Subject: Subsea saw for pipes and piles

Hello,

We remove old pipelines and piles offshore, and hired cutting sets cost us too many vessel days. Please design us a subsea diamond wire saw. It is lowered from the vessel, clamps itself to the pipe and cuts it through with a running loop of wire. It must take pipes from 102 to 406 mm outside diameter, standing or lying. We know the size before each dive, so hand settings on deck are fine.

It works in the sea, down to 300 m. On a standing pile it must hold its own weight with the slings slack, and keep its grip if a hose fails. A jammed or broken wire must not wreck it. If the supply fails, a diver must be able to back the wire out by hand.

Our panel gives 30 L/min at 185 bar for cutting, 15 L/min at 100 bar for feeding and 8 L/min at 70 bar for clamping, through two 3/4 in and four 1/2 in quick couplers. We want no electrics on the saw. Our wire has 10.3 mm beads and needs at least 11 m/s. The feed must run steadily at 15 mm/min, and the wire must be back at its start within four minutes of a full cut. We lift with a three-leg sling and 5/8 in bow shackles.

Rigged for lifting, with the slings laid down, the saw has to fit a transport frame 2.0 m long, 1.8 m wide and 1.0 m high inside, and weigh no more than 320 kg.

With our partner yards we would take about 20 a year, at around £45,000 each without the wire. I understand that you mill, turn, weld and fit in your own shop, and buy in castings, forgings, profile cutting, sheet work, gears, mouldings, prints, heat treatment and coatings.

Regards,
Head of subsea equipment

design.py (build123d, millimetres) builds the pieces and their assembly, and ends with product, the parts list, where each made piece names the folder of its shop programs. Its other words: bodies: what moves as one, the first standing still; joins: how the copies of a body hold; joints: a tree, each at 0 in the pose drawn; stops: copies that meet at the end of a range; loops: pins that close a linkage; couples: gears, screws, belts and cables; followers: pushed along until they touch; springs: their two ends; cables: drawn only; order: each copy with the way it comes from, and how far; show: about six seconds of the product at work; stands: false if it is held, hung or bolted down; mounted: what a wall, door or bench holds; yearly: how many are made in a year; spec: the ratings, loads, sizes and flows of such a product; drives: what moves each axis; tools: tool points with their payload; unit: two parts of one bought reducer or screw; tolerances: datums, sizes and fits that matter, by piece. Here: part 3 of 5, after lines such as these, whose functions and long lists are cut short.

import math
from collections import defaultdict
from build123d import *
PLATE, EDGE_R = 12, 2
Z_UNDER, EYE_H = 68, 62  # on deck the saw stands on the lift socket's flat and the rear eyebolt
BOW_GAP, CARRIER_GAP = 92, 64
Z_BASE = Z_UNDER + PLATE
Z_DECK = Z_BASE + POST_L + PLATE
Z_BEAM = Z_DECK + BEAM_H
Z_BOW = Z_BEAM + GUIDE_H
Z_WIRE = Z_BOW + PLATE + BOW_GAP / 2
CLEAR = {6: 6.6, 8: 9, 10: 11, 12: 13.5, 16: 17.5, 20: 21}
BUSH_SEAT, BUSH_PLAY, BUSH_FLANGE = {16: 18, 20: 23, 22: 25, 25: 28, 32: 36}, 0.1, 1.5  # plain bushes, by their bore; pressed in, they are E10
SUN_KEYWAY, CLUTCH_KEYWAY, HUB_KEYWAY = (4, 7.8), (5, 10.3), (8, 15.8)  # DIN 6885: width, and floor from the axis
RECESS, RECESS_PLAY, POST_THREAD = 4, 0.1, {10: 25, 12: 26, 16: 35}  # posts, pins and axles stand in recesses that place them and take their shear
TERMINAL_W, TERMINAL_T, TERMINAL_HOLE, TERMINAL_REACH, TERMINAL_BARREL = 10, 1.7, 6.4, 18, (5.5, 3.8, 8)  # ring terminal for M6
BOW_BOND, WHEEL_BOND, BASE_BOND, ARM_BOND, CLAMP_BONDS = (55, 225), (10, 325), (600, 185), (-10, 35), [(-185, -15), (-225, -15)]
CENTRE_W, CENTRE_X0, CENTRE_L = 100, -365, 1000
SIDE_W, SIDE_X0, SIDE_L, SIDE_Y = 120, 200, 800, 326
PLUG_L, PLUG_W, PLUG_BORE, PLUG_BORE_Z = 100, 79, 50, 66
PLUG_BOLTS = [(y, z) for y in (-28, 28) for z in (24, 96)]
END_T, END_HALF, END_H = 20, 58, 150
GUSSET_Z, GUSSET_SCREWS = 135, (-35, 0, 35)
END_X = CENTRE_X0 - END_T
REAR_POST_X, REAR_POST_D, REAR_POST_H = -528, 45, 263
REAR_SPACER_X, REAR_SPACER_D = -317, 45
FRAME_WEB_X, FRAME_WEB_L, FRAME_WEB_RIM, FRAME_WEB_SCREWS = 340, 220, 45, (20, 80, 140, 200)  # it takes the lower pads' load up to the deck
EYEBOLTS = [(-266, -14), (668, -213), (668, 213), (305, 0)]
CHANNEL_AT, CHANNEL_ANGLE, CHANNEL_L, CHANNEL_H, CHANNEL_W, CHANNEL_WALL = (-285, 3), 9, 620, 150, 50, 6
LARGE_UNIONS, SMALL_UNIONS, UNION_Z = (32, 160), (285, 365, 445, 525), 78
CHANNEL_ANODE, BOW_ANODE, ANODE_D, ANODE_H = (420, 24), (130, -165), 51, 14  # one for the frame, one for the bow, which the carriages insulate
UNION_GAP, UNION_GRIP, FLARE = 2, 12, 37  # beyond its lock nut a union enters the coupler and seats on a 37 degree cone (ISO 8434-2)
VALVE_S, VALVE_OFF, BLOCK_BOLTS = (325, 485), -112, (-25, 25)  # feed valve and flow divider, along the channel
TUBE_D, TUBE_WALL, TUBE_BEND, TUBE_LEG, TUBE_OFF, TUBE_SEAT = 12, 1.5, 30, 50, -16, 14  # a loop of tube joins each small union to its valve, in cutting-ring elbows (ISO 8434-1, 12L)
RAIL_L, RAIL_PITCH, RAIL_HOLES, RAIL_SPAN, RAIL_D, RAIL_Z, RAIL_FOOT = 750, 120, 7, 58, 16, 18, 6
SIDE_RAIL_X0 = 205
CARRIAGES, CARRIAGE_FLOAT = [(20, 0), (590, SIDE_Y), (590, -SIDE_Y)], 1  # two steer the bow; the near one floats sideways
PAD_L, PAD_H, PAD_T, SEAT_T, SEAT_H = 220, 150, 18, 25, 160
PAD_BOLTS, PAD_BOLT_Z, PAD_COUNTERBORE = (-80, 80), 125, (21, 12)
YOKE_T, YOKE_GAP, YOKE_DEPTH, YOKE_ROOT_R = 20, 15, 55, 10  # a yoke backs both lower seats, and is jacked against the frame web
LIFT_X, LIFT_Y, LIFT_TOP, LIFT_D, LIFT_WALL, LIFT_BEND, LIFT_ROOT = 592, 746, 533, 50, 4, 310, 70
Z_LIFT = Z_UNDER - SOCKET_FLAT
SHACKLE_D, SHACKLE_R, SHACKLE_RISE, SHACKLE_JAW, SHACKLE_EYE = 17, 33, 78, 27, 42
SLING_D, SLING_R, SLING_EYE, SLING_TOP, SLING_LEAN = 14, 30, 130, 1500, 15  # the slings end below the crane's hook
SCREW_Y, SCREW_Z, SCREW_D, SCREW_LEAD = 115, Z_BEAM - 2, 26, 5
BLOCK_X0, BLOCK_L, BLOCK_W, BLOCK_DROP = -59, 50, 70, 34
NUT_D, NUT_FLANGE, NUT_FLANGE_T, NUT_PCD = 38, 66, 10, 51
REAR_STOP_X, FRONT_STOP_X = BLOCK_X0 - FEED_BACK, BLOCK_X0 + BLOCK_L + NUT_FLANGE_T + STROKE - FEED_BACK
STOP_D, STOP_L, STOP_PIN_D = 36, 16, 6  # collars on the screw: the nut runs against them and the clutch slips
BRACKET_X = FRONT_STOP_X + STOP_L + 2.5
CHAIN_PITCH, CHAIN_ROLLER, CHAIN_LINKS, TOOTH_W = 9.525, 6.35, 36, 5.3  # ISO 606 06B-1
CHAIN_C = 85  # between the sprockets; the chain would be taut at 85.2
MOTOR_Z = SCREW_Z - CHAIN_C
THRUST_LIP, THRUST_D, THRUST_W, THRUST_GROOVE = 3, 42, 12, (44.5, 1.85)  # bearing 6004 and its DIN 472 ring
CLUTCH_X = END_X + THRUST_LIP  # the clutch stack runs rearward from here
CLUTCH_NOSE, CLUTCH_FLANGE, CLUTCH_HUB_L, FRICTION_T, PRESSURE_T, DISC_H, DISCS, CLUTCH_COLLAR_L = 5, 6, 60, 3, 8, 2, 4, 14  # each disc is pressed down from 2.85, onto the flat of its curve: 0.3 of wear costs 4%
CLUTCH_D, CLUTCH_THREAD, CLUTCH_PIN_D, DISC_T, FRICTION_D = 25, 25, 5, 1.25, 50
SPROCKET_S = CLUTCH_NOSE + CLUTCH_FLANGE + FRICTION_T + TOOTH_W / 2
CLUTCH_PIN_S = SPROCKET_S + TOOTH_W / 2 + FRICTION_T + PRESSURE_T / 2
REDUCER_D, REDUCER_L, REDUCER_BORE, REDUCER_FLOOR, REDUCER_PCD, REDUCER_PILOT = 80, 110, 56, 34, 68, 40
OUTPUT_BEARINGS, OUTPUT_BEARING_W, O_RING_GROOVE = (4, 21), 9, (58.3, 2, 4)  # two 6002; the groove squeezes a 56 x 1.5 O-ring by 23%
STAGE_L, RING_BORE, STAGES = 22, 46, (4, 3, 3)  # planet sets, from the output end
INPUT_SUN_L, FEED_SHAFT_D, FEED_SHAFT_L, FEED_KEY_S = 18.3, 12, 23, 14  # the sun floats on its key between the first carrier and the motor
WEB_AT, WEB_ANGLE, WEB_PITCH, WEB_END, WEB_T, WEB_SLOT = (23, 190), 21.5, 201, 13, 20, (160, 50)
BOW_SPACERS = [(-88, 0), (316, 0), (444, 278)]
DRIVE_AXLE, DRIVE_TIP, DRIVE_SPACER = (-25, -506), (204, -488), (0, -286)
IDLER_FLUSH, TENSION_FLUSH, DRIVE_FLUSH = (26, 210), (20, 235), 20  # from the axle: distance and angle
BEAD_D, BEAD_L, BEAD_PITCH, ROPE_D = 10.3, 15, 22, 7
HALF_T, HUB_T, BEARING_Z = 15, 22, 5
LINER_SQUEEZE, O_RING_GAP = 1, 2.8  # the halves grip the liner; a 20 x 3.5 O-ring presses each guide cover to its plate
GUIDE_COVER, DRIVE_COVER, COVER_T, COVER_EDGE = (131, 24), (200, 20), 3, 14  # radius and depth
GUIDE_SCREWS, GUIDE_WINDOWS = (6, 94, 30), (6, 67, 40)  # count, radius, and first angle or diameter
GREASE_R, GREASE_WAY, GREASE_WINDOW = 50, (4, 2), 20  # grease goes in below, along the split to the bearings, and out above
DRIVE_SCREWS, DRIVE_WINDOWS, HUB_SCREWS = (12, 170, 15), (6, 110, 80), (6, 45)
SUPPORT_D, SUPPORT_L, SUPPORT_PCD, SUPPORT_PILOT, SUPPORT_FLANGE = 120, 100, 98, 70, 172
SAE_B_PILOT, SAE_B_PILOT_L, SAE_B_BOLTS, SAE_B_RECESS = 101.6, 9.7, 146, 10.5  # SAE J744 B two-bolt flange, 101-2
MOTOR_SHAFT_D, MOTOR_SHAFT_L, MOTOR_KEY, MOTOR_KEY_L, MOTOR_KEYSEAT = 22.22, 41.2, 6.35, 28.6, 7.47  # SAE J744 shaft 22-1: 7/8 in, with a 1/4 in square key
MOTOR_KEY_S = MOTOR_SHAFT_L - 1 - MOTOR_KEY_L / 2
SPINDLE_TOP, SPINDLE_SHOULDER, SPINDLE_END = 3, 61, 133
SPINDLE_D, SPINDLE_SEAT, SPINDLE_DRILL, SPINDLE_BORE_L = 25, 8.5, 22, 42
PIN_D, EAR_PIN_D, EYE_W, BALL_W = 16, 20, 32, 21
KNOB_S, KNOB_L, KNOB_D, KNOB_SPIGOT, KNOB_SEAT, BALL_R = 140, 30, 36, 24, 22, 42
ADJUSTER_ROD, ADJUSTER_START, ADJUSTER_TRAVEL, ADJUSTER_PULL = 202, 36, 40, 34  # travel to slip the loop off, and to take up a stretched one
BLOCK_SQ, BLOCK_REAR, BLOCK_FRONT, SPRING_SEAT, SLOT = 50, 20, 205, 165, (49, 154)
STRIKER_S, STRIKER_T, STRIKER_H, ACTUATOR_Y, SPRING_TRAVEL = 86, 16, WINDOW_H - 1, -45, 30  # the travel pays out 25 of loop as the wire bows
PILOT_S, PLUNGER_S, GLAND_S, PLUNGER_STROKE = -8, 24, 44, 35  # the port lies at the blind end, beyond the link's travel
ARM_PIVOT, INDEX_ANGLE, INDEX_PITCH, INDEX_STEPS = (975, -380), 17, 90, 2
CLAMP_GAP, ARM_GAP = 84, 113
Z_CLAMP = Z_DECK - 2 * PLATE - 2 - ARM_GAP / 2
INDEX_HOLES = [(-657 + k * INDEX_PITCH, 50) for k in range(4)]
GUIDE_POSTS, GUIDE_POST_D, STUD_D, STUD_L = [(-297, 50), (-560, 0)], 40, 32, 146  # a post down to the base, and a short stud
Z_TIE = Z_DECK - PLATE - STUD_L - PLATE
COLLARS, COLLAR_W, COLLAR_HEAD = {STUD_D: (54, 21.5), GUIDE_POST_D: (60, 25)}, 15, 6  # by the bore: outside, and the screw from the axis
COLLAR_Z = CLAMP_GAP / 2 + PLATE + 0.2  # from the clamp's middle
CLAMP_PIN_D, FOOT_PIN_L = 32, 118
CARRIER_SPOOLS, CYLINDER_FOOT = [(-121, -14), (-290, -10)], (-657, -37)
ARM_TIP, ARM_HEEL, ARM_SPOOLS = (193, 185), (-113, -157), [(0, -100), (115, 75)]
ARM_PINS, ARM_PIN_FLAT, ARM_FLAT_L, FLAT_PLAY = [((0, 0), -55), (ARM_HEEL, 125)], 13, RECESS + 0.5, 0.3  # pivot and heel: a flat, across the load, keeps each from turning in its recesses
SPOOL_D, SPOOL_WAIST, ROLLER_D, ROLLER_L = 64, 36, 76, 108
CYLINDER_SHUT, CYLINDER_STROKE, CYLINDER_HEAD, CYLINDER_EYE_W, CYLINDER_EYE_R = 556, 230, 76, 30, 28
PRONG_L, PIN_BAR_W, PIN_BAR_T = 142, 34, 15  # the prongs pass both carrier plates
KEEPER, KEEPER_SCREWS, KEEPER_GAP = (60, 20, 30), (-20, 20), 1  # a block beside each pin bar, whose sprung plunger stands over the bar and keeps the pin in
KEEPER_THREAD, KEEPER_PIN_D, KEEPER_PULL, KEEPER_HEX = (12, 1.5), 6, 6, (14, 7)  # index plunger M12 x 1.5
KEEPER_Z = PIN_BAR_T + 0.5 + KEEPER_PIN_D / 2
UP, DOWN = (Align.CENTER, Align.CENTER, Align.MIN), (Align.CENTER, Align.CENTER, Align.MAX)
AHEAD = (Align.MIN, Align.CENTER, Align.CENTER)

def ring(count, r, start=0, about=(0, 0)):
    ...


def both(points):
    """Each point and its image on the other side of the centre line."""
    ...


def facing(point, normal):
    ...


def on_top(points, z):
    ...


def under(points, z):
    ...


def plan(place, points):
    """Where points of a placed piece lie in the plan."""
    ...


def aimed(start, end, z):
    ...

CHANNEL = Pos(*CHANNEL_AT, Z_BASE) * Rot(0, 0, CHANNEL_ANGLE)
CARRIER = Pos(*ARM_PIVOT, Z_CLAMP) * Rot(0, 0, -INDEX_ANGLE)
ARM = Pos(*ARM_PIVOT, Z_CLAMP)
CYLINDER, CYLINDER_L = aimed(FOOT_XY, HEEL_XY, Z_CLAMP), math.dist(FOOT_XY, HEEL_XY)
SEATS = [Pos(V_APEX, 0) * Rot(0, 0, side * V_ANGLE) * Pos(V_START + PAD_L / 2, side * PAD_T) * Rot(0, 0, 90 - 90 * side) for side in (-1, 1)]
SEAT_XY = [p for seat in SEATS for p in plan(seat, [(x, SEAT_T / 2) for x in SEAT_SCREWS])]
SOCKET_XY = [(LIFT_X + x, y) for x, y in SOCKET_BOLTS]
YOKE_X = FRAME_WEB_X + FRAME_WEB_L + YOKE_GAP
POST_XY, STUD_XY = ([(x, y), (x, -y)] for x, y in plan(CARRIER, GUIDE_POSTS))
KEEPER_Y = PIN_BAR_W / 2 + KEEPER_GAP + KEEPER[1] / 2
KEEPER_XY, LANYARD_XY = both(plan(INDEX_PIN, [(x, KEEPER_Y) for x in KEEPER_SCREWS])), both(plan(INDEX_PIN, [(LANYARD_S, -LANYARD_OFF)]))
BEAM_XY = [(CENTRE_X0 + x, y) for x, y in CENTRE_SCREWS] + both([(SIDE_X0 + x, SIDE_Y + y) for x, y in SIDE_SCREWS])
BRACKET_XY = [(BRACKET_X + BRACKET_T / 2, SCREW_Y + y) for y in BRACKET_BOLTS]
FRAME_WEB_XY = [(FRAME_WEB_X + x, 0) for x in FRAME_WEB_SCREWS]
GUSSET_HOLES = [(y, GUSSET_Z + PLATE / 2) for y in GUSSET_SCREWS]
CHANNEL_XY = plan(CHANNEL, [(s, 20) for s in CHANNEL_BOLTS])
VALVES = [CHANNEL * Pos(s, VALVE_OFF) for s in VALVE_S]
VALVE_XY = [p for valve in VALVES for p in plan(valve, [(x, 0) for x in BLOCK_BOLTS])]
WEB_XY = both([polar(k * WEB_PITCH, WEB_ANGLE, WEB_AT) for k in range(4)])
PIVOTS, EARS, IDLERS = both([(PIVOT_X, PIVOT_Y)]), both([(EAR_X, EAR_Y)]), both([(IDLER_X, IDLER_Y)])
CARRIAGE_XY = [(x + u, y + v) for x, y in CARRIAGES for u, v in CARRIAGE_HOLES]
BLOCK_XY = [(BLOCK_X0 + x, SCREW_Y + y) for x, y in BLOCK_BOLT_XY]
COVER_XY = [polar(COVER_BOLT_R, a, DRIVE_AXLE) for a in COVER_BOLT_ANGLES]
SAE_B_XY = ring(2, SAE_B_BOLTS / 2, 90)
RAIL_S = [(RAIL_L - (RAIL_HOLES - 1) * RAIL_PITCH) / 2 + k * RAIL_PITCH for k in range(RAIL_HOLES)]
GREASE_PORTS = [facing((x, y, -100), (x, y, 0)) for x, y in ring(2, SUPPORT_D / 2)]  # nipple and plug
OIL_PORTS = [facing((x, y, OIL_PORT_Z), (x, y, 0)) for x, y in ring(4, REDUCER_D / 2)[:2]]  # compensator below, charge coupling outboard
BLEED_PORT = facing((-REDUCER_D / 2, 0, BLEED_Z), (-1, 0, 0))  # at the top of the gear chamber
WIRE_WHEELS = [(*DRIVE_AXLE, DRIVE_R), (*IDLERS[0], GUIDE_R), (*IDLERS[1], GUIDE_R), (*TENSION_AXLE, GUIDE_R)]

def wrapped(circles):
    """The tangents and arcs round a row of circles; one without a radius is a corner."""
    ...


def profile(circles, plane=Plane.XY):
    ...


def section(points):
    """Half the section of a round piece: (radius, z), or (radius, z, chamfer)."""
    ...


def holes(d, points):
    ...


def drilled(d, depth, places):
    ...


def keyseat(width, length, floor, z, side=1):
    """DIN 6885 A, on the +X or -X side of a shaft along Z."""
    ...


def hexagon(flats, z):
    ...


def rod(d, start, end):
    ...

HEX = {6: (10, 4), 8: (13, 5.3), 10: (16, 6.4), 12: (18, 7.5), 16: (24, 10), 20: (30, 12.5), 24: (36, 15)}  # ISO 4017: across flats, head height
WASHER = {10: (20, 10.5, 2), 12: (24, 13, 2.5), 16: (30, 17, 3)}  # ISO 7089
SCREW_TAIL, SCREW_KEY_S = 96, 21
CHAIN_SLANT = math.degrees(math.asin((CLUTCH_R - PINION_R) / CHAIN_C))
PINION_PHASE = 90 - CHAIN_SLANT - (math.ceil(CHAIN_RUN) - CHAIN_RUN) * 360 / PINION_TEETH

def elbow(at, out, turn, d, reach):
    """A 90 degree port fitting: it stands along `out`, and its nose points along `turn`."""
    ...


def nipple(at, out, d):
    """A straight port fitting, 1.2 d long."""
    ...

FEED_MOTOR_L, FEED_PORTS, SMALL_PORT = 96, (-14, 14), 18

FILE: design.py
def make_feed_motor_shaft():
    with BuildPart() as shaft:
        revolve(section([(0, -FEED_SHAFT_L), (FEED_SHAFT_D / 2, -FEED_SHAFT_L, 0.8), (FEED_SHAFT_D / 2, 40.1), (20, 40.1), (20, 59.9), (0, 59.9)]), Axis.Z)
        keyseat(SUN_KEYWAY[0], 12, 3.5, -FEED_KEY_S)
    return shaft.part


WIRE_MOTOR_L, WIRE_MOTOR_W, WIRE_MOTOR_OFF, WIRE_PORT_Z, WIRE_ELBOW = 150, (156, 118), 26, -98, 30  # the second gear lies beside the shaft
WIRE_PORTS = (-1, 36, (0.6, -0.8, 0)), (1, 28, (0.28, 0, -0.96))  # side, and the elbow's reach and nose; the inner one, which leads its hose down past the near cylinder


def make_wire_motor():
    with BuildPart() as motor:
        extrude(profile([(*SAE_B_XY[0], 14), (0, 0, 60), (*SAE_B_XY[1], 14), (0, 0, 60)]), amount=-14)
        Cylinder(SAE_B_PILOT / 2 - 0.02, SAE_B_PILOT_L, align=UP)
        for z, height, shrink in ((-14, 34, 4), (-48, 70, 0), (-118, WIRE_MOTOR_L - 118, 3)):
            with BuildSketch(Plane.XY.offset(z)) as body:
                with Locations((WIRE_MOTOR_OFF, 0)):
                    Rectangle(WIRE_MOTOR_W[0] - shrink, WIRE_MOTOR_W[1] - shrink)
                chamfer(body.vertices(), 28)
            extrude(amount=-height)
        drilled(CLEAR[12], 14, on_top(SAE_B_XY, 0))
        drilled(MOTOR_SHAFT_D + 0.1, 50 + SAE_B_PILOT_L, [Pos(0, 0, SAE_B_PILOT_L)])
        drilled(60.1, 60, [Pos(0, 0, -50)])
        for side, reach, nose in WIRE_PORTS:
            elbow((WIRE_MOTOR_OFF, side * WIRE_MOTOR_W[1] / 2, WIRE_PORT_Z), (0, side, 0), nose, WIRE_ELBOW, reach)
    return motor.part


def make_wire_motor_shaft():
    with BuildPart() as shaft:
        revolve(section([(0, -109.9), (30, -109.9), (30, -50.1), (MOTOR_SHAFT_D / 2, -50.1), (MOTOR_SHAFT_D / 2, MOTOR_SHAFT_L, 0.8), (0, MOTOR_SHAFT_L)]), Axis.Z)
        with Locations((MOTOR_KEYSEAT, 0, MOTOR_KEY_S)):
            Box(MOTOR_KEY, MOTOR_KEY, MOTOR_KEY_L, align=AHEAD, mode=Mode.SUBTRACT)
    return shaft.part


def make_diamond_wire():
    edges = wrapped(WIRE_WHEELS)
    loop = Wire(edges)
    count = round(loop.length / BEAD_PITCH)
    with BuildPart() as wire:
        for edge in edges:
            with BuildSketch(Plane(edge @ 0, x_dir=(0, 0, 1), z_dir=edge % 0)):
                Circle(ROPE_D / 2)
            sweep(path=edge)
        with BuildPart(mode=Mode.PRIVATE) as bead:
            revolve(section([(0, -BEAD_L / 2), (ROPE_D / 2 + 0.4, -BEAD_L / 2), (BEAD_D / 2, 3 - BEAD_L / 2), (BEAD_D / 2, BEAD_L / 2 - 3), (ROPE_D / 2 + 0.4, BEAD_L / 2), (0, BEAD_L / 2)]), Axis.Z)
        with Locations(*(Location(Plane(loop @ (k / count), x_dir=(0, 0, 1), z_dir=loop % (k / count))) for k in range(count))):
            add(bead.part)
    return wire.part


def make_rod_end():
    with BuildPart() as end:
        Cylinder(20, 15)
        rod(15, (15, 0, 0), (30, 0, 0))
        rod(24, (24, 0, 0), (64, 0, 0))
        Sphere(14.3, mode=Mode.SUBTRACT)
        drilled(16, 64 - ADJUSTER_START + 3, [facing((64, 0, 0), (1, 0, 0))])
    return end.part


def make_rod_end_ball():
    with BuildPart() as ball:
        with BuildSketch(Plane.XZ):
            Circle(14.28)
            with Locations((PIN_D / 2, 0)):
                Rectangle(10, BALL_W, align=(Align.MIN, Align.CENTER), mode=Mode.INTERSECT)
        revolve(axis=Axis.Z)
    return ball.part


def make_grease_nipple():
    with BuildPart() as nipple:
        extrude(hexagon(7, 0), amount=3)
        revolve(section([(0, -5.5), (3, -5.5), (3, 1), (2.2, 6), (3.25, 8), (3.25, 9), (2.2, 10.5), (0, 10.5)]), Axis.Z)
    return nipple.part


def make_grease_relief():
    """Its sprung poppet lets old grease out and no water in."""
    with BuildPart() as relief:
        extrude(hexagon(8, 0), amount=5)
        revolve(section([(0, -5.5), (3, -5.5), (3, 7, 0.5), (0, 7)]), Axis.Z)
    return relief.part


def make_ball_handle():
    with BuildPart() as handle:
        rod(8, (0, 0, -8), (0, 0, 1))
        rod(11, (0, 0, 0), (0, 0, BALL_R - KNOB_D / 2))
        with Locations((0, 0, BALL_R - KNOB_D / 2)):
            Sphere(12.5)
    return handle.part


def make_hand_knob():
    with BuildPart() as knob:
        revolve(section([(0, -30), (5, -30, 1), (5, 0), (11, 0), (12, 17), (25, 20, 2), (25, 32, 3), (0, 32)]), Axis.Z)
        holes(18, ring(7, 29))
    return knob.part


def make_actuator():
    with BuildPart() as actuator:
        rod(32, (-14, ACTUATOR_Y, 0), (33, ACTUATOR_Y, 0))
        with Locations((32, -BLOCK_SQ / 2, 0)):
            Box(21, 38, 46, align=(Align.MIN, Align.MAX, Align.CENTER))
        drilled(8.1, 10, [facing((53, ACTUATOR_Y, 0), (1, 0, 0))])
        drilled(10.1, GLAND_S - PLUNGER_S + PLUNGER_STROKE, [facing((GLAND_S, ACTUATOR_Y, 0), (1, 0, 0))])
        drilled(CLEAR[6], 38, [facing((42, -63, z), (0, -1, 0)) for z in (-16, 16)])
        rod(9, (PILOT_S, ACTUATOR_Y, 12), (PILOT_S, ACTUATOR_Y, 25))  # bleed screw
        rod(11, (PILOT_S, ACTUATOR_Y, -12), (PILOT_S, ACTUATOR_Y, -30))  # pilot port
        drilled(3, 42, under([(PILOT_S, ACTUATOR_Y)], -30))
    return actuator.part


def make_actuator_rod():
    """Its return spring holds the piston against the gland."""
    with BuildPart() as plunger:
        rod(10, (PLUNGER_S, ACTUATOR_Y, 0), (GLAND_S, ACTUATOR_Y, 0))
        rod(8, (GLAND_S, ACTUATOR_Y, 0), (STRIKER_S, ACTUATOR_Y, 0))
    return plunger.part


CAP_X, CAP_END, HEAD_X, HEAD_END, PISTON_L, CYLINDER_PORTS = 35, 65, 320, 377, 25, ((50, 20), (348, 46))  # ports: place and reach


def make_cylinder():
    half, bore = CYLINDER_HEAD / 2, CAP_END
    with BuildPart() as cylinder:
        Cylinder(CYLINDER_EYE_R, CYLINDER_EYE_W)
        Box(CAP_X + 1, 40, CYLINDER_EYE_W, align=AHEAD)
        for x, length in ((CAP_X, bore - CAP_X), (HEAD_X, HEAD_END - HEAD_X)):
            with Locations((x, 0)):
                Box(length, CYLINDER_HEAD, CYLINDER_HEAD, align=AHEAD)
        rod(58, (bore, 0, 0), (HEAD_X, 0, 0))
        rod(38, (HEAD_END, 0, 0), (HEAD_END + 8, 0, 0))
        for y, z in ring(4, half + 1, 45):
            rod(9.5, (bore, y, z), (HEAD_END + 14, y, z))
            with BuildSketch(facing((HEAD_END, y, z), (1, 0, 0))):
                RegularPolygon(7, 6, major_radius=False)
            extrude(amount=10)
        rod(6, (bore - 1, 0, half - 4.5), (HEAD_X + 1, 0, half - 4.5))  # pilot line from the head end to the check valve in the cap
        drilled(12, 4, [facing((CYLINDER_PORTS[0][0], half, 0), (0, 1, 0))])  # the valve lies behind a sunk plug
        drilled(50, HEAD_X - bore, [facing((HEAD_X, 0, 0), (1, 0, 0))])
        drilled(25.1, 70, [facing((HEAD_END + 8, 0, 0), (1, 0, 0))])
        holes(BUSH_SEAT[32], [(0, 0)])
        for x, reach in CYLINDER_PORTS:
            elbow((x, -half, 0), (0, -1, 0), (-1, 0, 0), SMALL_PORT, reach)
    return cylinder.part


def make_cylinder_rod():
    """The eye is at the origin."""
    piston = CAP_END - CYLINDER_SHUT
    with BuildPart() as part:
        Cylinder(CYLINDER_EYE_R, CYLINDER_EYE_W)
        with Locations(facing((-21, 0, 0), (-1, 0, 0))):
            Cone(14.9, 12.6, 70, align=UP)
        rod(25, (piston + 1, 0, 0), (-24, 0, 0))
        rod(49.9, (piston, 0, 0), (piston + PISTON_L, 0, 0))
        holes(BUSH_SEAT[32], [(0, 0)])
    return part.part


def union_l(d):
    return CHANNEL_WALL + d / 2 + UNION_GAP + UNION_GRIP


def flare(d, z):
    """The corners of a union's cone, from its foot at z to the bore."""
    return [(d / 2 - 1.5, z), (0.3 * d, z + (0.2 * d - 1.5) / math.tan(math.radians(FLARE)))]


def tube_elbow(at, out, turn, reach):
    """An elbow whose nose takes the supply tube."""
    corner, bore = Vector(at) + Vector(out) * reach, TUBE_D - 2 * TUBE_WALL
    nose = facing(corner + Vector(turn) * (1.5 * SMALL_PORT), turn)
    elbow(at, out, turn, SMALL_PORT, reach)
    drilled(TUBE_D, 1.5 * SMALL_PORT - TUBE_SEAT, [nose])
    drilled(bore - 0.5, 1.5 * SMALL_PORT, [nose])
    drilled(bore, reach + 20, [facing(corner + Vector(out) * (bore / 2), out)])


def union_body(d):
    """Its shoulder bears on z = 0."""
    revolve(section([(0.3 * d, d), (d / 2, d), (d / 2, -union_l(d)), *((r, -z) for r, z in flare(d, union_l(d)))]), Axis.Z)
    extrude(hexagon(1.5 * d, 0), amount=0.5 * d)


def make_hose_union(d):
    with BuildPart() as union:
        union_body(d)
        extrude(hexagon(1.3 * d, d), amount=0.7 * d)
        rod(1.15 * d, (0, 0, 1.7 * d), (0, 0, 2.7 * d))
        Hole(0.3 * d)
    return union.part


def make_tube_union(d):
    """The tube leaves along Y."""
    with BuildPart() as union:
        union_body(d)
        tube_elbow((0, 0, d), (0, 0, 1), (0, 1, 0), CHANNEL_W - CHANNEL_WALL - TUBE_OFF - d)
        drilled(0.6 * d, d, [Pos(0, 0, d / 2)])
    return union.part


def make_coupler(d):
    with BuildPart() as coupler:
        extrude(hexagon(1.6 * d, 0), amount=d)
        rod(1.4 * d, (0, 0, d), (0, 0, 2 * d))
        rod(1.8 * d, (0, 0, 2 * d), (0, 0, 3.6 * d))
        Hole(0.3 * d)
        drilled(d, UNION_GRIP + 1, [Rot(180, 0, 0)])
        revolve(section([(0.3 * d, UNION_GRIP), *flare(d, UNION_GRIP)]), Axis.Z, mode=Mode.SUBTRACT)
    return coupler.part


VALVE_BLOCK, INLETS = (116, 40, 95), (-40, 40)
DIVIDER_PORTS, VALVE_PORTS = (-42, -14, 14, 42), (-42, -14, 30)


def make_valve(outlets):
    """The inlets face the bulkhead; the outlets are on top."""
    with BuildPart() as valve:
        Box(*VALVE_BLOCK, align=UP)
        drilled(8, 18, under([(x, 0) for x in BLOCK_BOLTS], 0))
        for x in INLETS:
            tube_elbow((x, VALVE_BLOCK[1] / 2, UNION_Z), (0, 1, 0), (0, 0, 1), TUBE_OFF - 2 * TUBE_BEND - VALVE_OFF - VALVE_BLOCK[1] / 2)
        for x in outlets:
            nipple((x, 0, VALVE_BLOCK[2]), (0, 0, 1), SMALL_PORT)
    return valve.part


def make_anode():
    with BuildPart() as anode:
        revolve(section([(4.5, 0), (ANODE_D / 2, 0), (ANODE_D / 2, ANODE_H, 6), (4.5, ANODE_H)]), Axis.Z)
    return anode.part


# ---------------------------------------------------------------- where each copy goes, on which body, and at which step

PLACES, BODIES, JOINS = defaultdict(list), defaultdict(list, frame=[]), []
X, Y, Z, REAR, DOWNWARD = (1, 0, 0), (0, 1, 0), (0, 0, 1), (-1, 0, 0), (0, 0, -1)
FLIP, ALONG_X = Rot(180, 0, 0), Rot(0, 90, 0)  # ALONG_X turns a piece's Z into X


def way_of(place, way=Z):
    return [round(v, 6) for v in (place * Pos(*way)).position - place.position]


def point_of(place, point=(0, 0, 0)):
    return [round(v, 3) for v in (place * Pos(*point)).position]


def copy(piece, body, place):
    PLACES[piece].append(place)
    BODIES[body].append(name := f"{piece}-{len(PLACES[piece])}")
    return name


def put(steps, names, way=None, travel=0):
    steps.append({"put": names, **({"from": list(way), "travel": travel} if travel else {})})
    return names


def fit(steps, piece, body, places, travel=0, way=None):
    """Copies that come in along their own Z, or along `way`; gives their names."""
    places = places if isinstance(places, list) else [places]
    names, ways = [copy(piece, body, p) for p in places], [tuple(way or way_of(p)) for p in places]
    for one in dict.fromkeys(ways):
        put(steps, [n for n, w in zip(names, ways) if w == one], one, travel)
    return names if len(names) > 1 else names[0]


def screws(steps, piece, body, places):
    return fit(steps, piece, body, places, int(piece.rpartition("x")[2]) + 5)


def bring(steps, name, inner, way, travel):
    steps.append({"group": name, "steps": inner})
    put(steps, ["@" + name], way, travel)


def bearing(steps, size, inner_body, outer_body, place, way, travel):
    rings = [copy(f"Bearing {size} inner ring", inner_body, place), copy(f"Bearing {size} outer ring", outer_body, place)]
    return put(steps, rings, way, travel)


def circlip(steps, piece, body, place, seat, way, travel):
    JOINS.append([fit(steps, piece, body, place, travel, way), seat, "snap"])


def bush(steps, piece, body, place, seat, travel=30, way=None):
    JOINS.append([fit(steps, piece, body, place, travel, way), seat, "press"])


def pads(steps, z, yoke=False):
    seats, inner = [Pos(0, 0, z) * seat for seat in SEATS], [] if yoke else steps
    if yoke:
        jack = []
        fit(inner, "Seat yoke", "frame", Pos(0, 0, z + PAD_BOLT_Z - YOKE_T / 2))
        fit(jack, "Bolt M10x35", "frame", facing((YOKE_X - YOKE_GAP + HEX[10][1], 0, z + PAD_BOLT_Z), REAR))  # backed out against the frame web once that is in, and locked
        fit(jack, "Thin nut M10", "frame", facing((YOKE_X, 0, z + PAD_BOLT_Z), REAR), 40, X)
        bring(inner, "jack bolt", jack, REAR, 35)
    for at in seats:
        fit(inner, "Pad seat", "frame", at, 20, way_of(at, (0, -1, 0)) if yoke else Z)
        fit(inner, "Pad", "frame", at * Rot(90, 0, 0), PAD_H, Z)
        floors = [at * facing((x, PAD_COUNTERBORE[1] - PAD_T, PAD_BOLT_Z), (0, -1, 0)) for x in PAD_BOLTS]
        fit(inner, "Washer M10", "frame", floors, 15)
        screws(inner, "Pad screw M10x55", "frame", [floor * Pos(0, 0, WASHER[10][2]) for floor in floors])
        if not yoke:
            fit(inner, "Lock nut M10", "frame", [at * facing((x, SEAT_T, PAD_BOLT_Z), Y) for x in PAD_BOLTS], 28)
    if yoke:
        bring(steps, "lower pads", inner, Z, 170)
    screws(steps, "Sunk screw M12x35", "frame", under(SEAT_XY, z - PLATE))


def terminal(steps, body, place):
    fit(steps, "Ring terminal", body, place, 10)
    screws(steps, "Cap screw M6x12", body, place * Pos(0, 0, TERMINAL_T))


def rim_screws(steps, body, at, pattern):
    screws(steps, "Cap screw M6x40", body, [at * p for p in on_top(ring(*pattern), HALF_T)])
    fit(steps, "Lock nut M6", body, [at * p for p in under(ring(*pattern), -HALF_T)], 12)

def guide_wheel(name, fixed, xy, axle, gap, flush):
    """Wheel, axle and covers as they go between two plates; `flush` is the angle of the upper plate's flush hole."""
    at, steps, halves = Pos(*xy, Z_WIRE), [], []
    for side in (at * FLIP, at):
        inner, inward = [], way_of(side, (0, 0, -1))
        half = fit(inner, "Guide wheel half", name, side)
        JOINS.append([bearing(inner, 6204, fixed, name, side * Pos(0, 0, BEARING_Z), inward, 25)[1], half, "press"])
        circlip(inner, "Bore ring 47", name, side * Pos(0, 0, BEARING_Z - 1.75), half, inward, 10)
        halves.append(inner)
    shaft = fit(steps, axle, fixed, at * Pos(0, 0, -gap / 2 - RECESS))
    for side in (at * FLIP, at):
        circlip(steps, "Shaft ring 20", fixed, side * Pos(0, 0, BEARING_Z - 1.2), shaft, way_of(side), 50)
    bring(steps, name + " lower half", halves[0], (0, 0, -1), 55)
    fit(steps, "Guide liner", name, at, 60)
    bring(steps, name + " upper half", halves[1], Z, 55)  # with flange sealant on the split
    rim_screws(steps, name, at, GUIDE_SCREWS)
    fit(steps, "Grease nipple", name, at * FLIP * Pos(0, GREASE_R, HALF_T), 10)
    fit(steps, "Grease relief", name, at * Pos(0, GREASE_R, HALF_T), 10)
    fit(steps, "Axle sleeve", fixed, [side * Pos(0, 0, BEARING_Z + 14) for side in (at, at * FLIP)], 35)
    fit(steps, "Cover O-ring", fixed, [side * Pos(0, 0, CARRIER_GAP / 2 - COVER_T - O_RING_GAP / 2) for side in (at, at * FLIP)], 25)
    fit(steps, "Guide cover", fixed, at * Pos(0, 0, CARRIER_GAP / 2) * Rot(0, 0, flush), 45)
    fit(steps, "Lower guide cover", fixed, at * FLIP * Pos(0, 0, CARRIER_GAP / 2), 45)
    if gap > CARRIER_GAP:
        fit(steps, "Cover block", fixed, [side * Pos(0, 0, CARRIER_GAP / 2) for side in (at, at * FLIP)], 20)
    return steps


def clamp(side, turn):
    """The far clamp is the near one turned over."""
    carrier, arm, ram, steps, swing = turn * CARRIER, turn * ARM, turn * CYLINDER, [], []
    on_carrier, on_arm, up, down = side + " clamp carrier", side + " arm", way_of(turn), way_of(turn * FLIP)
    low, high, foot = -CLAMP_GAP / 2, CLAMP_GAP / 2, carrier * Pos(*CYLINDER_FOOT)
    plate = fit(steps, "Clamp carrier plate", on_carrier, carrier * Pos(0, 0, low - PLATE))
    bush(steps, "Bush 32", on_carrier, carrier * under([(0, 0)], low - PLATE)[0], plate)
    fit(steps, "Carrier spool", on_carrier, [carrier * p for p in on_top(CARRIER_SPOOLS, low)], 20)
    screws(steps, "Flange bolt M12x30", on_carrier, [carrier * p for p in under(CARRIER_SPOOLS, low - PLATE)])
    pin = fit(steps, "Foot pin", on_carrier, foot, FOOT_PIN_L + 5, down)
    circlip(steps, "Shaft ring 32", on_carrier, foot * FLIP * Pos(0, 0, COLLAR_Z), pin, down, 10)
    fit(steps, "Foot sleeve", on_carrier, foot * Pos(0, 0, low), 110)
    inner = []
    ends = put(inner, [copy("Clamp cylinder", side + " cylinder", ram), copy("Cylinder rod", side + " rod", ram * Pos(CYLINDER_L, 0))])
    for end, body, x in zip(ends, (" cylinder", " rod"), (0, CYLINDER_L)):
        JOINS.append([fit(inner, "Eye bush", side + body, ram * Pos(x, 0, -CYLINDER_EYE_W / 2), 35), end, "press"])
    bring(steps, side + " cylinder", inner, up, 90)
    fit(steps, "Foot sleeve", on_carrier, foot * Pos(0, 0, CYLINDER_EYE_W / 2 + 0.2), 50)
    plate = fit(steps, "Clamp carrier plate", on_carrier, carrier * Pos(0, 0, high), 20)
    bush(steps, "Bush 32", on_carrier, carrier * Pos(0, 0, high + PLATE), plate)
    screws(steps, "Flange bolt M12x30", on_carrier, [carrier * p for p in on_top(CARRIER_SPOOLS, high + PLATE)])
    circlip(steps, "Shaft ring 32", on_carrier, foot * Pos(0, 0, COLLAR_Z), pin, up, 10)
    low, high, sunk = -ARM_GAP / 2, ARM_GAP / 2, [(0, 0), ARM_HEEL, *ARM_SPOOLS]
    fit(swing, "Left arm plate", on_arm, arm * Pos(0, 0, low - PLATE))
    fit(swing, "Arm pin", on_arm, [arm * Pos(*point, low - RECESS) * Rot(0, 0, angle) for point, angle in ARM_PINS], 20)
    fit(swing, "Arm spool", on_arm, [arm * p for p in on_top(ARM_SPOOLS, low)], 20)
    screws(swing, "Arm screw M16x35", on_arm, [arm * p for p in under(sunk, low - PLATE)])
    fit(swing, "Heel sleeve", on_arm, arm * Pos(*ARM_HEEL, low), 120)
    bring(steps, side + " arm", swing, down, 130)
    fit(steps, "Heel sleeve", on_arm, arm * Pos(*ARM_HEEL, CYLINDER_EYE_W / 2 + 0.2), 50)
    inner, tip = [], arm * Pos(*ARM_TIP)
    roller = fit(inner, "Roller", side + " roller", tip * Pos(0, 0, -ROLLER_L / 2))
    for end in (tip, tip * FLIP):
        bush(inner, "Bush 32", side + " roller", end * Pos(0, 0, ROLLER_L / 2), roller)
    fit(inner, "Roller axle", on_arm, tip * Pos(0, 0, low - RECESS), 125)
    bring(steps, side + " roller", inner, up, 120)
    fit(steps, "Right arm plate", on_arm, arm * Pos(0, 0, high), 20)
    screws(steps, "Arm screw M16x35", on_arm, [arm * p for p in on_top(sunk, high + PLATE)])
    upright = Pos(tip.position)  # the nut is on top on both sides
    screws(steps, "Bolt M16x160", on_arm, upright * FLIP * Pos(0, 0, high + PLATE))
    fit(steps, "Washer M16", on_arm, upright * Pos(0, 0, high + PLATE), 30)
    fit(steps, "Lock nut M16", on_arm, upright * Pos(0, 0, high + PLATE + WASHER[16][2]), 30)
    for end in (STRAPS[on_carrier][1], *STRAPS[on_arm]):
        terminal(steps, *end)
    return steps


def collars(steps, piece, bore, points, z, shafts, way):
    """Their screws face outboard."""
    places = [Pos(x, y, z) * Rot(0, 0, 0 if y > 0 else 180) for x, y in points]
    JOINS.extend([collar, shaft, "clamp"] for collar, shaft in zip(fit(steps, piece, "frame", places, 150, way), shafts))
    screws(steps, "Cap screw M6x16", "frame", [p * facing((COLLARS[bore][1], COLLAR_HEAD, COLLAR_W / 2), Y) for p in places])


def anode(steps, body, at, wall):
    """On a spot that is masked bare when its plate is coated."""
    fit(steps, "Anode", body, at, 20)
    screws(steps, "Cap screw M8x40", body, at * Pos(0, 0, ANODE_H))
    fit(steps, "Lock nut M8", body, at * Pos(0, 0, -wall) * FLIP, 25)


def shackle(steps, at, name, head=1):
    """`at` is on the bolt's axis, with X along it and Z toward the sling; `head` is the side of the bolt's head."""
    cheek, sling = SHACKLE_JAW / 2 + SHACKLE_D + 2, at * Pos(0, 0, SHACKLE_RISE + SHACKLE_R - SHACKLE_D / 2)
    SLING_L[name], inner = (SLING_TOP - sling.position.Z) / math.cos(math.radians(SLING_LEAN)), []
    bow, rope = fit(inner, "Shackle", "frame", at), copy(name, "frame", sling)
    inner.append({"put": [rope], "in_place": "threaded"})
    JOINS.append([rope, bow, "linked"])
    bring(steps, rope + " with its shackle", inner, way_of(at), 80)
    fit(steps, "Shackle bolt", "frame", at * facing((head * cheek, 0, 0), (head, 0, 0)), 105)
    fit(steps, "Shackle nut", "frame", at * facing((-head * cheek, 0, 0), (-head, 0, 0)), 40)


ORDER, SLING_L = [], {}
SIDES = {"near": Location(), "far": Pos(0, 0, Z_CLAMP) * FLIP * Pos(0, 0, -Z_CLAMP)}
STRAPS = {}  # both ends of each strap: the body, and the place of the terminal
for (side, turn), sign, wheel_carrier in zip(SIDES.items(), (-1, 1), ("drive carrier", "tension carrier")):
    (to_arm, to_base), on_carrier = under(plan(turn * CARRIER, CLAMP_BONDS), Z_CLAMP - CLAMP_GAP / 2 - PLATE), side + " clamp carrier"
    STRAPS[wheel_carrier] = [("bow", Pos(BOW_BOND[0], sign * BOW_BOND[1], Z_BOW) * FLIP),
                             (wheel_carrier, Pos(WHEEL_BOND[0], sign * WHEEL_BOND[1], Z_WIRE - CARRIER_GAP / 2 - PLATE) * FLIP)]
    STRAPS[on_carrier] = [("frame", Pos(BASE_BOND[0], sign * BASE_BOND[1], Z_BASE) * Rot(0, 0, 90 * sign)), (on_carrier, to_base * Rot(0, 0, -90 * sign))]
    STRAPS[side + " arm"] = [(on_carrier, to_arm), (side + " arm", under(plan(turn * ARM, [ARM_BOND]), Z_CLAMP - ARM_GAP / 2 - PLATE)[0] * Rot(0, 0, 180))]

# base plate, with the hydraulic interface
fit(ORDER, "Base plate", "frame", Pos(0, 0, Z_UNDER))
fit(ORDER, "Eyebolt", "frame", under(EYEBOLTS, Z_UNDER), 40)
fit(ORDER, "Washer M16", "frame", on_top(EYEBOLTS, Z_BASE), 30)
fit(ORDER, "Lock nut M16", "frame", on_top(EYEBOLTS, Z_BASE + WASHER[16][2]), 30)
steps = []
fit(steps, "Bulkhead channel", "frame", CHANNEL)
for size, d, row in (("Large", 24, LARGE_UNIONS), ("Small", 16, SMALL_UNIONS)):
    fit(steps, size + " union", "frame", [CHANNEL * Pos(s, CHANNEL_W - CHANNEL_WALL, UNION_Z) * Rot(90, 0, 0) for s in row], 45)
    fit(steps, f"Thin nut M{d}x1.5", "frame", [CHANNEL * facing((s, CHANNEL_W, UNION_Z), Y) for s in row], 35)
    fit(steps, size + " coupler", "frame", [CHANNEL * facing((s, CHANNEL_W + d / 2 + UNION_GAP, UNION_Z), Y) for s in row], 30)
anode(steps, "frame", CHANNEL * Pos(*CHANNEL_ANODE, CHANNEL_H), CHANNEL_WALL)
bring(ORDER, "bulkhead", steps, Z, 160)
screws(ORDER, "Bolt M10x35", "frame", under(CHANNEL_XY, Z_UNDER))
fit(ORDER, "Lock nut M10", "frame", on_top(CHANNEL_XY, Z_BASE + CHANNEL_WALL), 20)
fit(ORDER, "Feed valve", "frame", VALVES[0], 100)
fit(ORDER, "Flow divider", "frame", VALVES[1], 100)
tubes = fit(ORDER, "Supply tube", "frame", [CHANNEL * Pos(s, TUBE_OFF, UNION_Z + TUBE_SEAT) for s in SMALL_UNIONS], 20)
for k, (tube, valve) in enumerate(zip(tubes, ("Feed valve-1", "Feed valve-1", "Flow divider-1", "Flow divider-1")), 1):
    JOINS += [[tube, f"Small union-{k}", "crimp"], [tube, valve, "crimp"]]  # cutting rings; the valves settle on the tubes before they are bolted down
screws(ORDER, "Flange bolt M8x25", "frame", under(VALVE_XY, Z_UNDER))
fit(ORDER, "Lift socket", "frame", Pos(LIFT_X, 0, Z_LIFT), 70, DOWNWARD)
screws(ORDER, "Flange bolt M12x40", "frame", on_top(SOCKET_XY, Z_BASE))
for side in SIDES:
    terminal(ORDER, *STRAPS[side + " clamp carrier"][0])
pads(ORDER, Z_BASE, yoke=True)

# clamps on their posts
posts = fit(ORDER, "Guide post", "frame", on_top(POST_XY, Z_BASE - RECESS), 20)
screws(ORDER, "Flange bolt M16x40", "frame", under(POST_XY, Z_UNDER))
collars(ORDER, "Post collar", GUIDE_POST_D, POST_XY, Z_CLAMP - COLLAR_Z - COLLAR_W, posts, Z)
for side, turn in SIDES.items():
    bring(ORDER, side + " clamp", clamp(side, turn), Z, 170)
collars(ORDER, "Post collar", GUIDE_POST_D, POST_XY, Z_CLAMP + COLLAR_Z, posts, Z)

# deck, beams and rails
deck = []
fit(deck, "Deck", "frame", Pos(0, 0, Z_DECK - PLATE))
fit(deck, "Rear spacer", "frame", Pos(REAR_SPACER_X, 0, Z_BASE), 20, (0, 0, -1))
screws(deck, "Sunk screw M12x30", "frame", Pos(REAR_SPACER_X, 0, Z_DECK))
fit(deck, "Frame web", "frame", Pos(FRAME_WEB_X, WEB_T / 2, Z_BASE) * Rot(90, 0, 0), 20, DOWNWARD)
screws(deck, "Sunk screw M10x30", "frame", on_top(FRAME_WEB_XY, Z_DECK))
studs = fit(deck, "Guide stud", "frame", on_top(STUD_XY, Z_TIE + PLATE - RECESS), 20, DOWNWARD)
screws(deck, "Flange bolt M16x40", "frame", on_top(STUD_XY, Z_DECK))
collars(deck, "Shaft collar", STUD_D, STUD_XY, Z_CLAMP + COLLAR_Z, studs, DOWNWARD)
INDEX_PINS = {side: aimed(*((x, sign * y) for x, y in plan(CARRIER, INDEX_HOLES[:2])), Z_DECK) * Pos(INDEX_PITCH / 2, 0) for side, sign in zip(SIDES, (1, -1))}
KEEPERS = {side: INDEX_PINS[side] * Rot(0, 0, turn) * Pos(0, KEEPER_Y) for side, turn in zip(SIDES, (0, 180))}
fit(deck, "Keeper block", "frame", list(KEEPERS.values()), 20)
screws(deck, "Sunk screw M10x25", "frame", under(KEEPER_XY, Z_DECK - PLATE))
fit(deck, "Centre beam", "frame", Pos(CENTRE_X0, 0, Z_DECK), 130)
fit(deck, "Beam plug", "frame", Pos(CENTRE_X0, 0, Z_DECK), PLUG_L + 10, REAR)
fit(deck, "Side beam", "frame", on_top(both([(SIDE_X0, SIDE_Y)]), Z_DECK), 130)
screws(deck, "Sunk screw M10x40", "frame", under(BEAM_XY[:4], Z_DECK - PLATE))
screws(deck, "Sunk screw M10x25", "frame", under(BEAM_XY[4:], Z_DECK - PLATE))
rails = [(CENTRE_X0, 0), *both([(SIDE_RAIL_X0, SIDE_Y)])]
fit(deck, "Rail", "frame", on_top(rails, Z_BEAM), 30)
screws(deck, "Sunk screw M8x16", "frame", on_top([(x + s, y) for x, y in rails for s in RAIL_S], Z_BEAM + RAIL_FOOT))
fit(deck, "Carriage", "bow", on_top(CARRIAGES[:2], Z_BEAM), 425, X)
fit(deck, "Floating carriage", "bow", Pos(*CARRIAGES[2], Z_BEAM), 425, X)
pads(deck, Z_DECK)

# end plate and feed drive; these frames have Z forward along the shaft and X downward
END = Location(Plane((END_X, 0, Z_DECK), x_dir=Y, z_dir=X))
SCREW, REDUCER = Pos(CLUTCH_X, SCREW_Y, SCREW_Z) * ALONG_X, Pos(CENTRE_X0, SCREW_Y, MOTOR_Z) * ALONG_X
FEED_MOTOR = REDUCER * Pos(0, 0, REDUCER_L)
steps = []
fit(steps, "End plate", "frame", END)
fit(steps, "Gusset", "frame", Pos(REAR_POST_X, 0, Z_DECK + GUSSET_Z), 20, REAR)
screws(steps, "Sunk screw M6x30", "frame", [END * p for p in on_top(GUSSET_HOLES, END_T)])
bearing(steps, 6004, "feed screw", "frame", SCREW, X, 25)
circlip(steps, "Bore ring 42", "frame", SCREW * Pos(0, 0, THRUST_W), "End plate-1", X, 10)
bring(deck, "end plate", steps, Z, 170)
screws(deck, "Bolt M10x40", "frame", [END * p for p in under(PLUG_BOLTS, 0)])
fit(deck, "Rear post", "frame", Pos(REAR_POST_X, 0, Z_DECK) * Rot(0, 0, 90), 160)
screws(deck, "Flange bolt M16x40", "frame", under([(REAR_POST_X, 0)], Z_DECK - PLATE))
steps, sets = [], REDUCER * Pos(0, 0, REDUCER_FLOOR)
fit(steps, "Reducer housing", "frame", REDUCER)
JOINS.append([fit(steps, "Shaft seal", "frame", REDUCER * Pos(0, 0, -5), 15, REAR), "Reducer housing-1", "press"])
bearing(steps, 6002, "reducer output", "frame", REDUCER * Pos(0, 0, OUTPUT_BEARINGS[0]), X, 115)
fit(steps, "Bearing spacer", "frame", REDUCER * Pos(0, 0, OUTPUT_BEARINGS[0] + OUTPUT_BEARING_W), 105)
bearing(steps, 6002, "reducer output", "frame", REDUCER * Pos(0, 0, OUTPUT_BEARINGS[1]), X, 100)
circlip(steps, "Bore ring 32", "frame", REDUCER * Pos(0, 0, OUTPUT_BEARINGS[1] + OUTPUT_BEARING_W), "Reducer housing-1", X, 90)
output = Rot(0, 0, -PINION_PHASE)
put(steps, [copy("Planet ring", "frame", sets), copy("Output carrier", "reducer output", sets * output), copy("Second carrier", "second planets", sets * Pos(0, 0, STAGE_L)),
            copy("First carrier", "first planets", sets * Pos(0, 0, 2 * STAGE_L)), copy("Input sun", "feed rotor", sets * Pos(0, 0, 2 * STAGE_L + 8.2))], X, 180)
JOINS.append(["Planet ring-1", "Reducer housing-1", "glue"])  # retaining compound
fit(steps, "Motor O-ring", "frame", FEED_MOTOR * Pos(0, 0, -sum(O_RING_GROOVE[1:]) / 2), 10)
inner = []
put(inner, [copy("Feed motor", "frame", FEED_MOTOR), copy("Feed motor shaft", "feed rotor", FEED_MOTOR)])
fit(inner, "Key 4x12", "feed rotor", FEED_MOTOR * Pos(3.5, 0, -FEED_KEY_S), 8, DOWNWARD)
bring(steps, "feed motor", inner, X, 40)
screws(steps, "Cap screw M6x20", "frame", [FEED_MOTOR * p for p in on_top(ring(4, REDUCER_PCD / 2, 45), 8)])
bring(deck, "feed reducer", steps, X, 70)
screws(deck, "Sunk screw M6x30", "frame", [REDUCER * p for p in under(ring(4, REDUCER_PCD / 2, 45), -END_T)])
fit(deck, "Compensator", "frame", REDUCER * OIL_PORTS[0], 15)
fit(deck, "Charge coupling", "frame", REDUCER * OIL_PORTS[1], 15)
# Oil is pumped in until it leaves the top port free of air; with the plug in, 10 cc more charge the compensator
fit(deck, "Fill plug", "frame", REDUCER * BLEED_PORT * Pos(0, 0, -0.3), 15)
steps, block = [], Pos(BLOCK_X0, SCREW_Y, SCREW_Z)
nut = block * Pos(BLOCK_L, 0) * ALONG_X
put(steps, [copy("Feed screw", "feed screw", SCREW), copy("Feed nut", "bow", nut)])
fit(steps, "Feed block", "bow", block, 520, REAR)
screws(steps, "Cap screw M6x20", "bow", [nut * p for p in on_top(ring(4, NUT_PCD / 2), NUT_FLANGE_T)])
fit(steps, "Rear stop", "feed screw", SCREW * Pos(0, 0, THRUST_W), 140, REAR)
stop = Pos(FRONT_STOP_X, SCREW_Y, SCREW_Z) * ALONG_X
fit(steps, "Front stop", "feed screw", stop, 45)
JOINS.append([fit(steps, "Stop pin", "feed screw", stop * facing((17.5, 0, STOP_L / 2), REAR), 40), "Front stop-1", "press"])
bring(deck, "feed screw", steps, X, 120)
steps, bracket = [], Location(Plane((BRACKET_X, SCREW_Y, SCREW_Z), x_dir=Y, z_dir=X))
bush(steps, "Bush 20", "frame", bracket * FLIP, fit(steps, "Screw bracket", "frame", bracket))
bring(deck, "screw bracket", steps, X, 30)
screws(deck, "Flange bolt M10x30", "frame", under(BRACKET_XY, Z_DECK - PLATE))
CLUTCH = SCREW * FLIP  # Z rearward
PINION = CLUTCH * Pos(CHAIN_C, 0, SPROCKET_S) * Rot(0, 0, PINION_PHASE)
fit(deck, "Key 5x20", "feed screw", SCREW * Pos(5, 0, -SCREW_KEY_S), 8, (0, 0, -1))
fit(deck, "Key 5x20", "reducer output", PINION * Pos(4.5, 0, 10), 8, way_of(PINION, X))
fit(deck, "Clutch hub", "feed screw", CLUTCH, 100)
s = CLUTCH_NOSE + CLUTCH_FLANGE
fit(deck, "Friction washer", "feed screw", CLUTCH * Pos(0, 0, s), 90)
fit(deck, "Clutch sprocket", "clutch sprocket", CLUTCH * Pos(0, 0, SPROCKET_S) * Rot(0, 0, 90 - CHAIN_SLANT), 90)
fit(deck, "Pinion", "reducer output", PINION, 35)
screws(deck, "Set screw M5x10", "reducer output", PINION * facing((0, 17.5, 12.5), Y))
deck.append({"put": [copy("Chain", "frame", CLUTCH * Pos(0, 0, SPROCKET_S))], "in_place": "wound"})
fit(deck, "Friction washer", "feed screw", CLUTCH * Pos(0, 0, s := s + FRICTION_T + TOOTH_W), 85)
JOINS.append([fit(deck, "Dowel 5x8", "feed screw", CLUTCH * facing((-8.1, 0, CLUTCH_PIN_S), REAR), 10), "Clutch hub-1", "press"])
fit(deck, "Pressure plate", "feed screw", CLUTCH * Pos(0, 0, s := s + FRICTION_T) * Rot(0, 0, 180), 80)
s += PRESSURE_T
for k in range(DISCS):
    fit(deck, "Disc spring", "feed screw", CLUTCH * (Pos(0, 0, s + (k + 1) * DISC_H) * FLIP if k % 2 else Pos(0, 0, s + k * DISC_H)), 70, REAR)
fit(deck, "Clutch collar", "feed screw", CLUTCH * Pos(0, 0, s := s + DISCS * DISC_H), 60)  # 1260 N on oil-filled bronze (0.11, wet or dry): it slips at 5.4 N m, which is 2 kN of feed and about 4 kN in the wire, or 5.6 kN in a cut from above, where the bow's weight adds to it
fit(deck, "Collar screw", "feed screw", CLUTCH * facing((CLUTCH_D / 2 + 12, 0, s + CLUTCH_COLLAR_L / 2), X), 17)
fit(deck, "Lock nut M16", "feed screw", CLUTCH * Pos(0, 0, CLUTCH_HUB_L), 45)  # it clamps the hub solid, so the screw's thrust passes the disc springs by
bring(ORDER, "deck", deck, Z, 380)
screws(ORDER, "Flange bolt M16x40", "frame", on_top(POST_XY, Z_DECK))
screws(ORDER, "Flange bolt M12x30", "frame", under([(REAR_SPACER_X, 0)], Z_UNDER))
screws(ORDER, "Flange bolt M10x30", "frame", under(FRAME_WEB_XY, Z_UNDER))
collars(ORDER, "Shaft collar", STUD_D, STUD_XY, Z_CLAMP - COLLAR_Z - COLLAR_W, studs, DOWNWARD)
for place, stud in zip(under(STUD_XY, Z_CLAMP - COLLAR_Z - COLLAR_W), studs):
    circlip(ORDER, "Shaft ring 32", "frame", place, stud, DOWNWARD, 10)
ORDER.append({"put": [copy("Stud tie", "frame", Pos(STUD_XY[0][0], 0, Z_TIE) * Rot(0, 0, 90))], "path": [[0, 0, -RECESS - 1], [0, -520, 0]]})
screws(ORDER, "Flange bolt M16x40", "frame", under(STUD_XY, Z_TIE))
PLUNGERS = {side: block * facing((0, KEEPER[1] / 2, KEEPER_Z), Y) for side, block in KEEPERS.items()}
for side, pin in INDEX_PINS.items():
    steps, prongs = [], [pin * Pos(x, 0) for x in (-INDEX_PITCH / 2, INDEX_PITCH / 2)]
    fit(steps, "Pin bar", side + " index pin", pin)
    fit(steps, "Prong", side + " index pin", prongs, 20, DOWNWARD)
    fit(steps, "Hand knob", side + " index pin", [p * Pos(0, 0, PIN_BAR_T) for p in prongs], 35)
    bring(ORDER, side + " index pin", steps, Z, PRONG_L + 4)
    put(ORDER, [copy("Keeper body", "frame", PLUNGERS[side]), copy("Keeper pin", side + " keeper", PLUNGERS[side])], way_of(PLUNGERS[side]), KEEPER[1] + KEEPER_PULL + 2)

# lower bow with the front wheels
steps, floor, roof = [], Z_BOW + PLATE, Z_BOW + PLATE + BOW_GAP
fit(steps, "Lower bow plate", "bow", Pos(0, 0, Z_BOW))
fit(steps, "Bow web", "bow", [Pos(x, y, Z_WIRE) * Rot(0, 0, math.copysign(WEB_ANGLE, y)) * Rot(90, 0, 0) * Pos(0, 0, -WEB_T / 2) for x, y in both([WEB_AT])], 20, Z)
fit(steps, "Bow spacer", "bow", on_top(BOW_SPACERS, floor), 20)
fit(steps, "Pivot post", "bow", on_top(PIVOTS, floor - RECESS), 20)
fit(steps, "Ear pin", "bow", on_top(EARS, floor - RECESS), 20)
anode(steps, "bow", Pos(*BOW_ANODE, floor), PLATE)
for side, xy, sign in zip(SIDES, IDLERS, (-1, 1)):
    bring(steps, side + " idler", guide_wheel(side + " idler", "bow", xy, "Idler axle", BOW_GAP, sign * IDLER_FLUSH[1]), Z, 100)
for name in ("drive carrier", "tension carrier"):
    terminal(steps, *STRAPS[name][0])
screws(steps, "Flange bolt M10x30", "bow", under(WEB_XY + BOW_SPACERS + EARS, Z_BOW))
screws(steps, "Flange bolt M12x30", "bow", under(PIVOTS + IDLERS, Z_BOW))
bring(ORDER, "lower bow", steps, Z, 200)
screws(ORDER, "Cap screw M8x25", "bow", on_top(CARRIAGE_XY + BLOCK_XY, floor))
fit(ORDER, "Ear sleeve", "bow", on_top(EARS, floor), 100)

# drive carrier with motor, wheel and adjuster
low, high, DRIVE = Z_WIRE - CARRIER_GAP / 2, Z_WIRE + CARRIER_GAP / 2, Pos(*DRIVE_AXLE, Z_WIRE)
WIRE_MOTOR = DRIVE * Pos(0, 0, -CARRIER_GAP / 2 - PLATE - SUPPORT_L)
carrier, steps = [], []
bush(carrier, "Bush 25", "drive carrier", under([PIVOTS[0]], low - PLATE)[0], fit(carrier, "Lower drive plate", "drive carrier", Pos(0, 0, low - PLATE)))
terminal(carrier, *STRAPS["drive carrier"][1])
fit(steps, "Bearing support", "drive carrier", DRIVE)
fit(steps, "Grease nipple", "drive carrier", DRIVE * GREASE_PORTS[1], 10)
screws(steps, "Set screw M6x12", "drive carrier", DRIVE * GREASE_PORTS[0])
bearing(steps, 6205, "drive wheel", "drive carrier", DRIVE * Pos(0, 0, -SPINDLE_SHOULDER), Z, 35)
circlip(steps, "Bore ring 52", "drive carrier", DRIVE * Pos(0, 0, 15 - SPINDLE_SHOULDER), "Bearing support-1", Z, 15)
spindle = fit(steps, "Spindle", "drive wheel", DRIVE, 150, DOWNWARD)
JOINS.append([spindle, "Bearing 6205 inner ring-1", "press"])
circlip(steps, "Shaft ring 25", "drive wheel", DRIVE * Pos(0, 0, 15 - SPINDLE_SHOULDER), spindle, Z, 50)
inner = []
put(inner, [copy("Wire motor", "drive carrier", WIRE_MOTOR), copy("Wire motor shaft", "drive wheel", WIRE_MOTOR)])
fit(inner, "Motor key", "drive wheel", WIRE_MOTOR * Pos(MOTOR_KEYSEAT, 0, MOTOR_KEY_S), 8, X)
bring(steps, "wire motor", inner, DOWNWARD, 60)
screws(steps, "Flange bolt M12x30", "drive carrier", [WIRE_MOTOR * p for p in under(SAE_B_XY, -14)])
bring(carrier, "wire drive", steps, DOWNWARD, 50)
screws(carrier, "Sunk screw M10x30", "drive carrier", on_top(ring(4, SUPPORT_PCD / 2, 45, DRIVE_AXLE), low))
fit(carrier, "Hub sleeve", "drive wheel", DRIVE * Pos(0, 0, 15 + 1.2 - SPINDLE_SHOULDER), 50)
for side in (DRIVE, DRIVE * Rot(0, 0, 180)):
    fit(carrier, "Key 8x28", "drive wheel", side * Pos(SPINDLE_SEAT, 0, -19), 8, way_of(side, X))
fit(carrier, "Lower drive cover", "drive carrier", DRIVE * Pos(0, 0, -CARRIER_GAP / 2) * FLIP, 40, Z)
screws(carrier, "Flange bolt M8x25", "drive carrier", under(COVER_XY, low - PLATE))
fit(carrier, "Lock nut M8", "drive carrier", on_top(COVER_XY, low + COVER_T), 15)
steps, inner = [], []
fit(steps, "Drive hub", "drive wheel", DRIVE)
fit(steps, "Drive wheel half", "drive wheel", DRIVE * Rot(0, 0, 30) * FLIP, 45, Z)
fit(steps, "Drive liner", "drive wheel", DRIVE * Rot(0, 0, 30), 40)
fit(steps, "Drive wheel half", "drive wheel", DRIVE * Rot(0, 0, 30), 30)
rim_screws(steps, "drive wheel", DRIVE * Rot(0, 0, 30), DRIVE_SCREWS)
screws(steps, "Cap screw M8x40", "drive wheel", [DRIVE * p for p in on_top(ring(*HUB_SCREWS, 30), HALF_T)])
fit(inner, "Stub axle", "drive carrier", DRIVE)
JOINS.append([bearing(inner, 6204, "drive carrier", "drive wheel", DRIVE * Pos(0, 0, 3), DOWNWARD, 25)[1], "Drive hub-1", "press"])
circlip(inner, "Shaft ring 20", "drive carrier", DRIVE * Pos(0, 0, 1.8), "Stub axle-1", DOWNWARD, 8)
bring(steps, "stub axle", inner, Z, 30)
circlip(steps, "Bore ring 47", "drive wheel", DRIVE * Pos(0, 0, 17), "Drive hub-1", Z, 20)
bring(carrier, "drive wheel", steps, Z, 50)
fit(carrier, "Carrier spacer", "drive carrier", Pos(*DRIVE_SPACER, low - RECESS), 20)
fit(carrier, "Tip pin", "drive carrier", Pos(*DRIVE_TIP, low - RECESS), 20)
screws(carrier, "Flange bolt M12x30", "drive carrier", under([DRIVE_SPACER], low - PLATE))
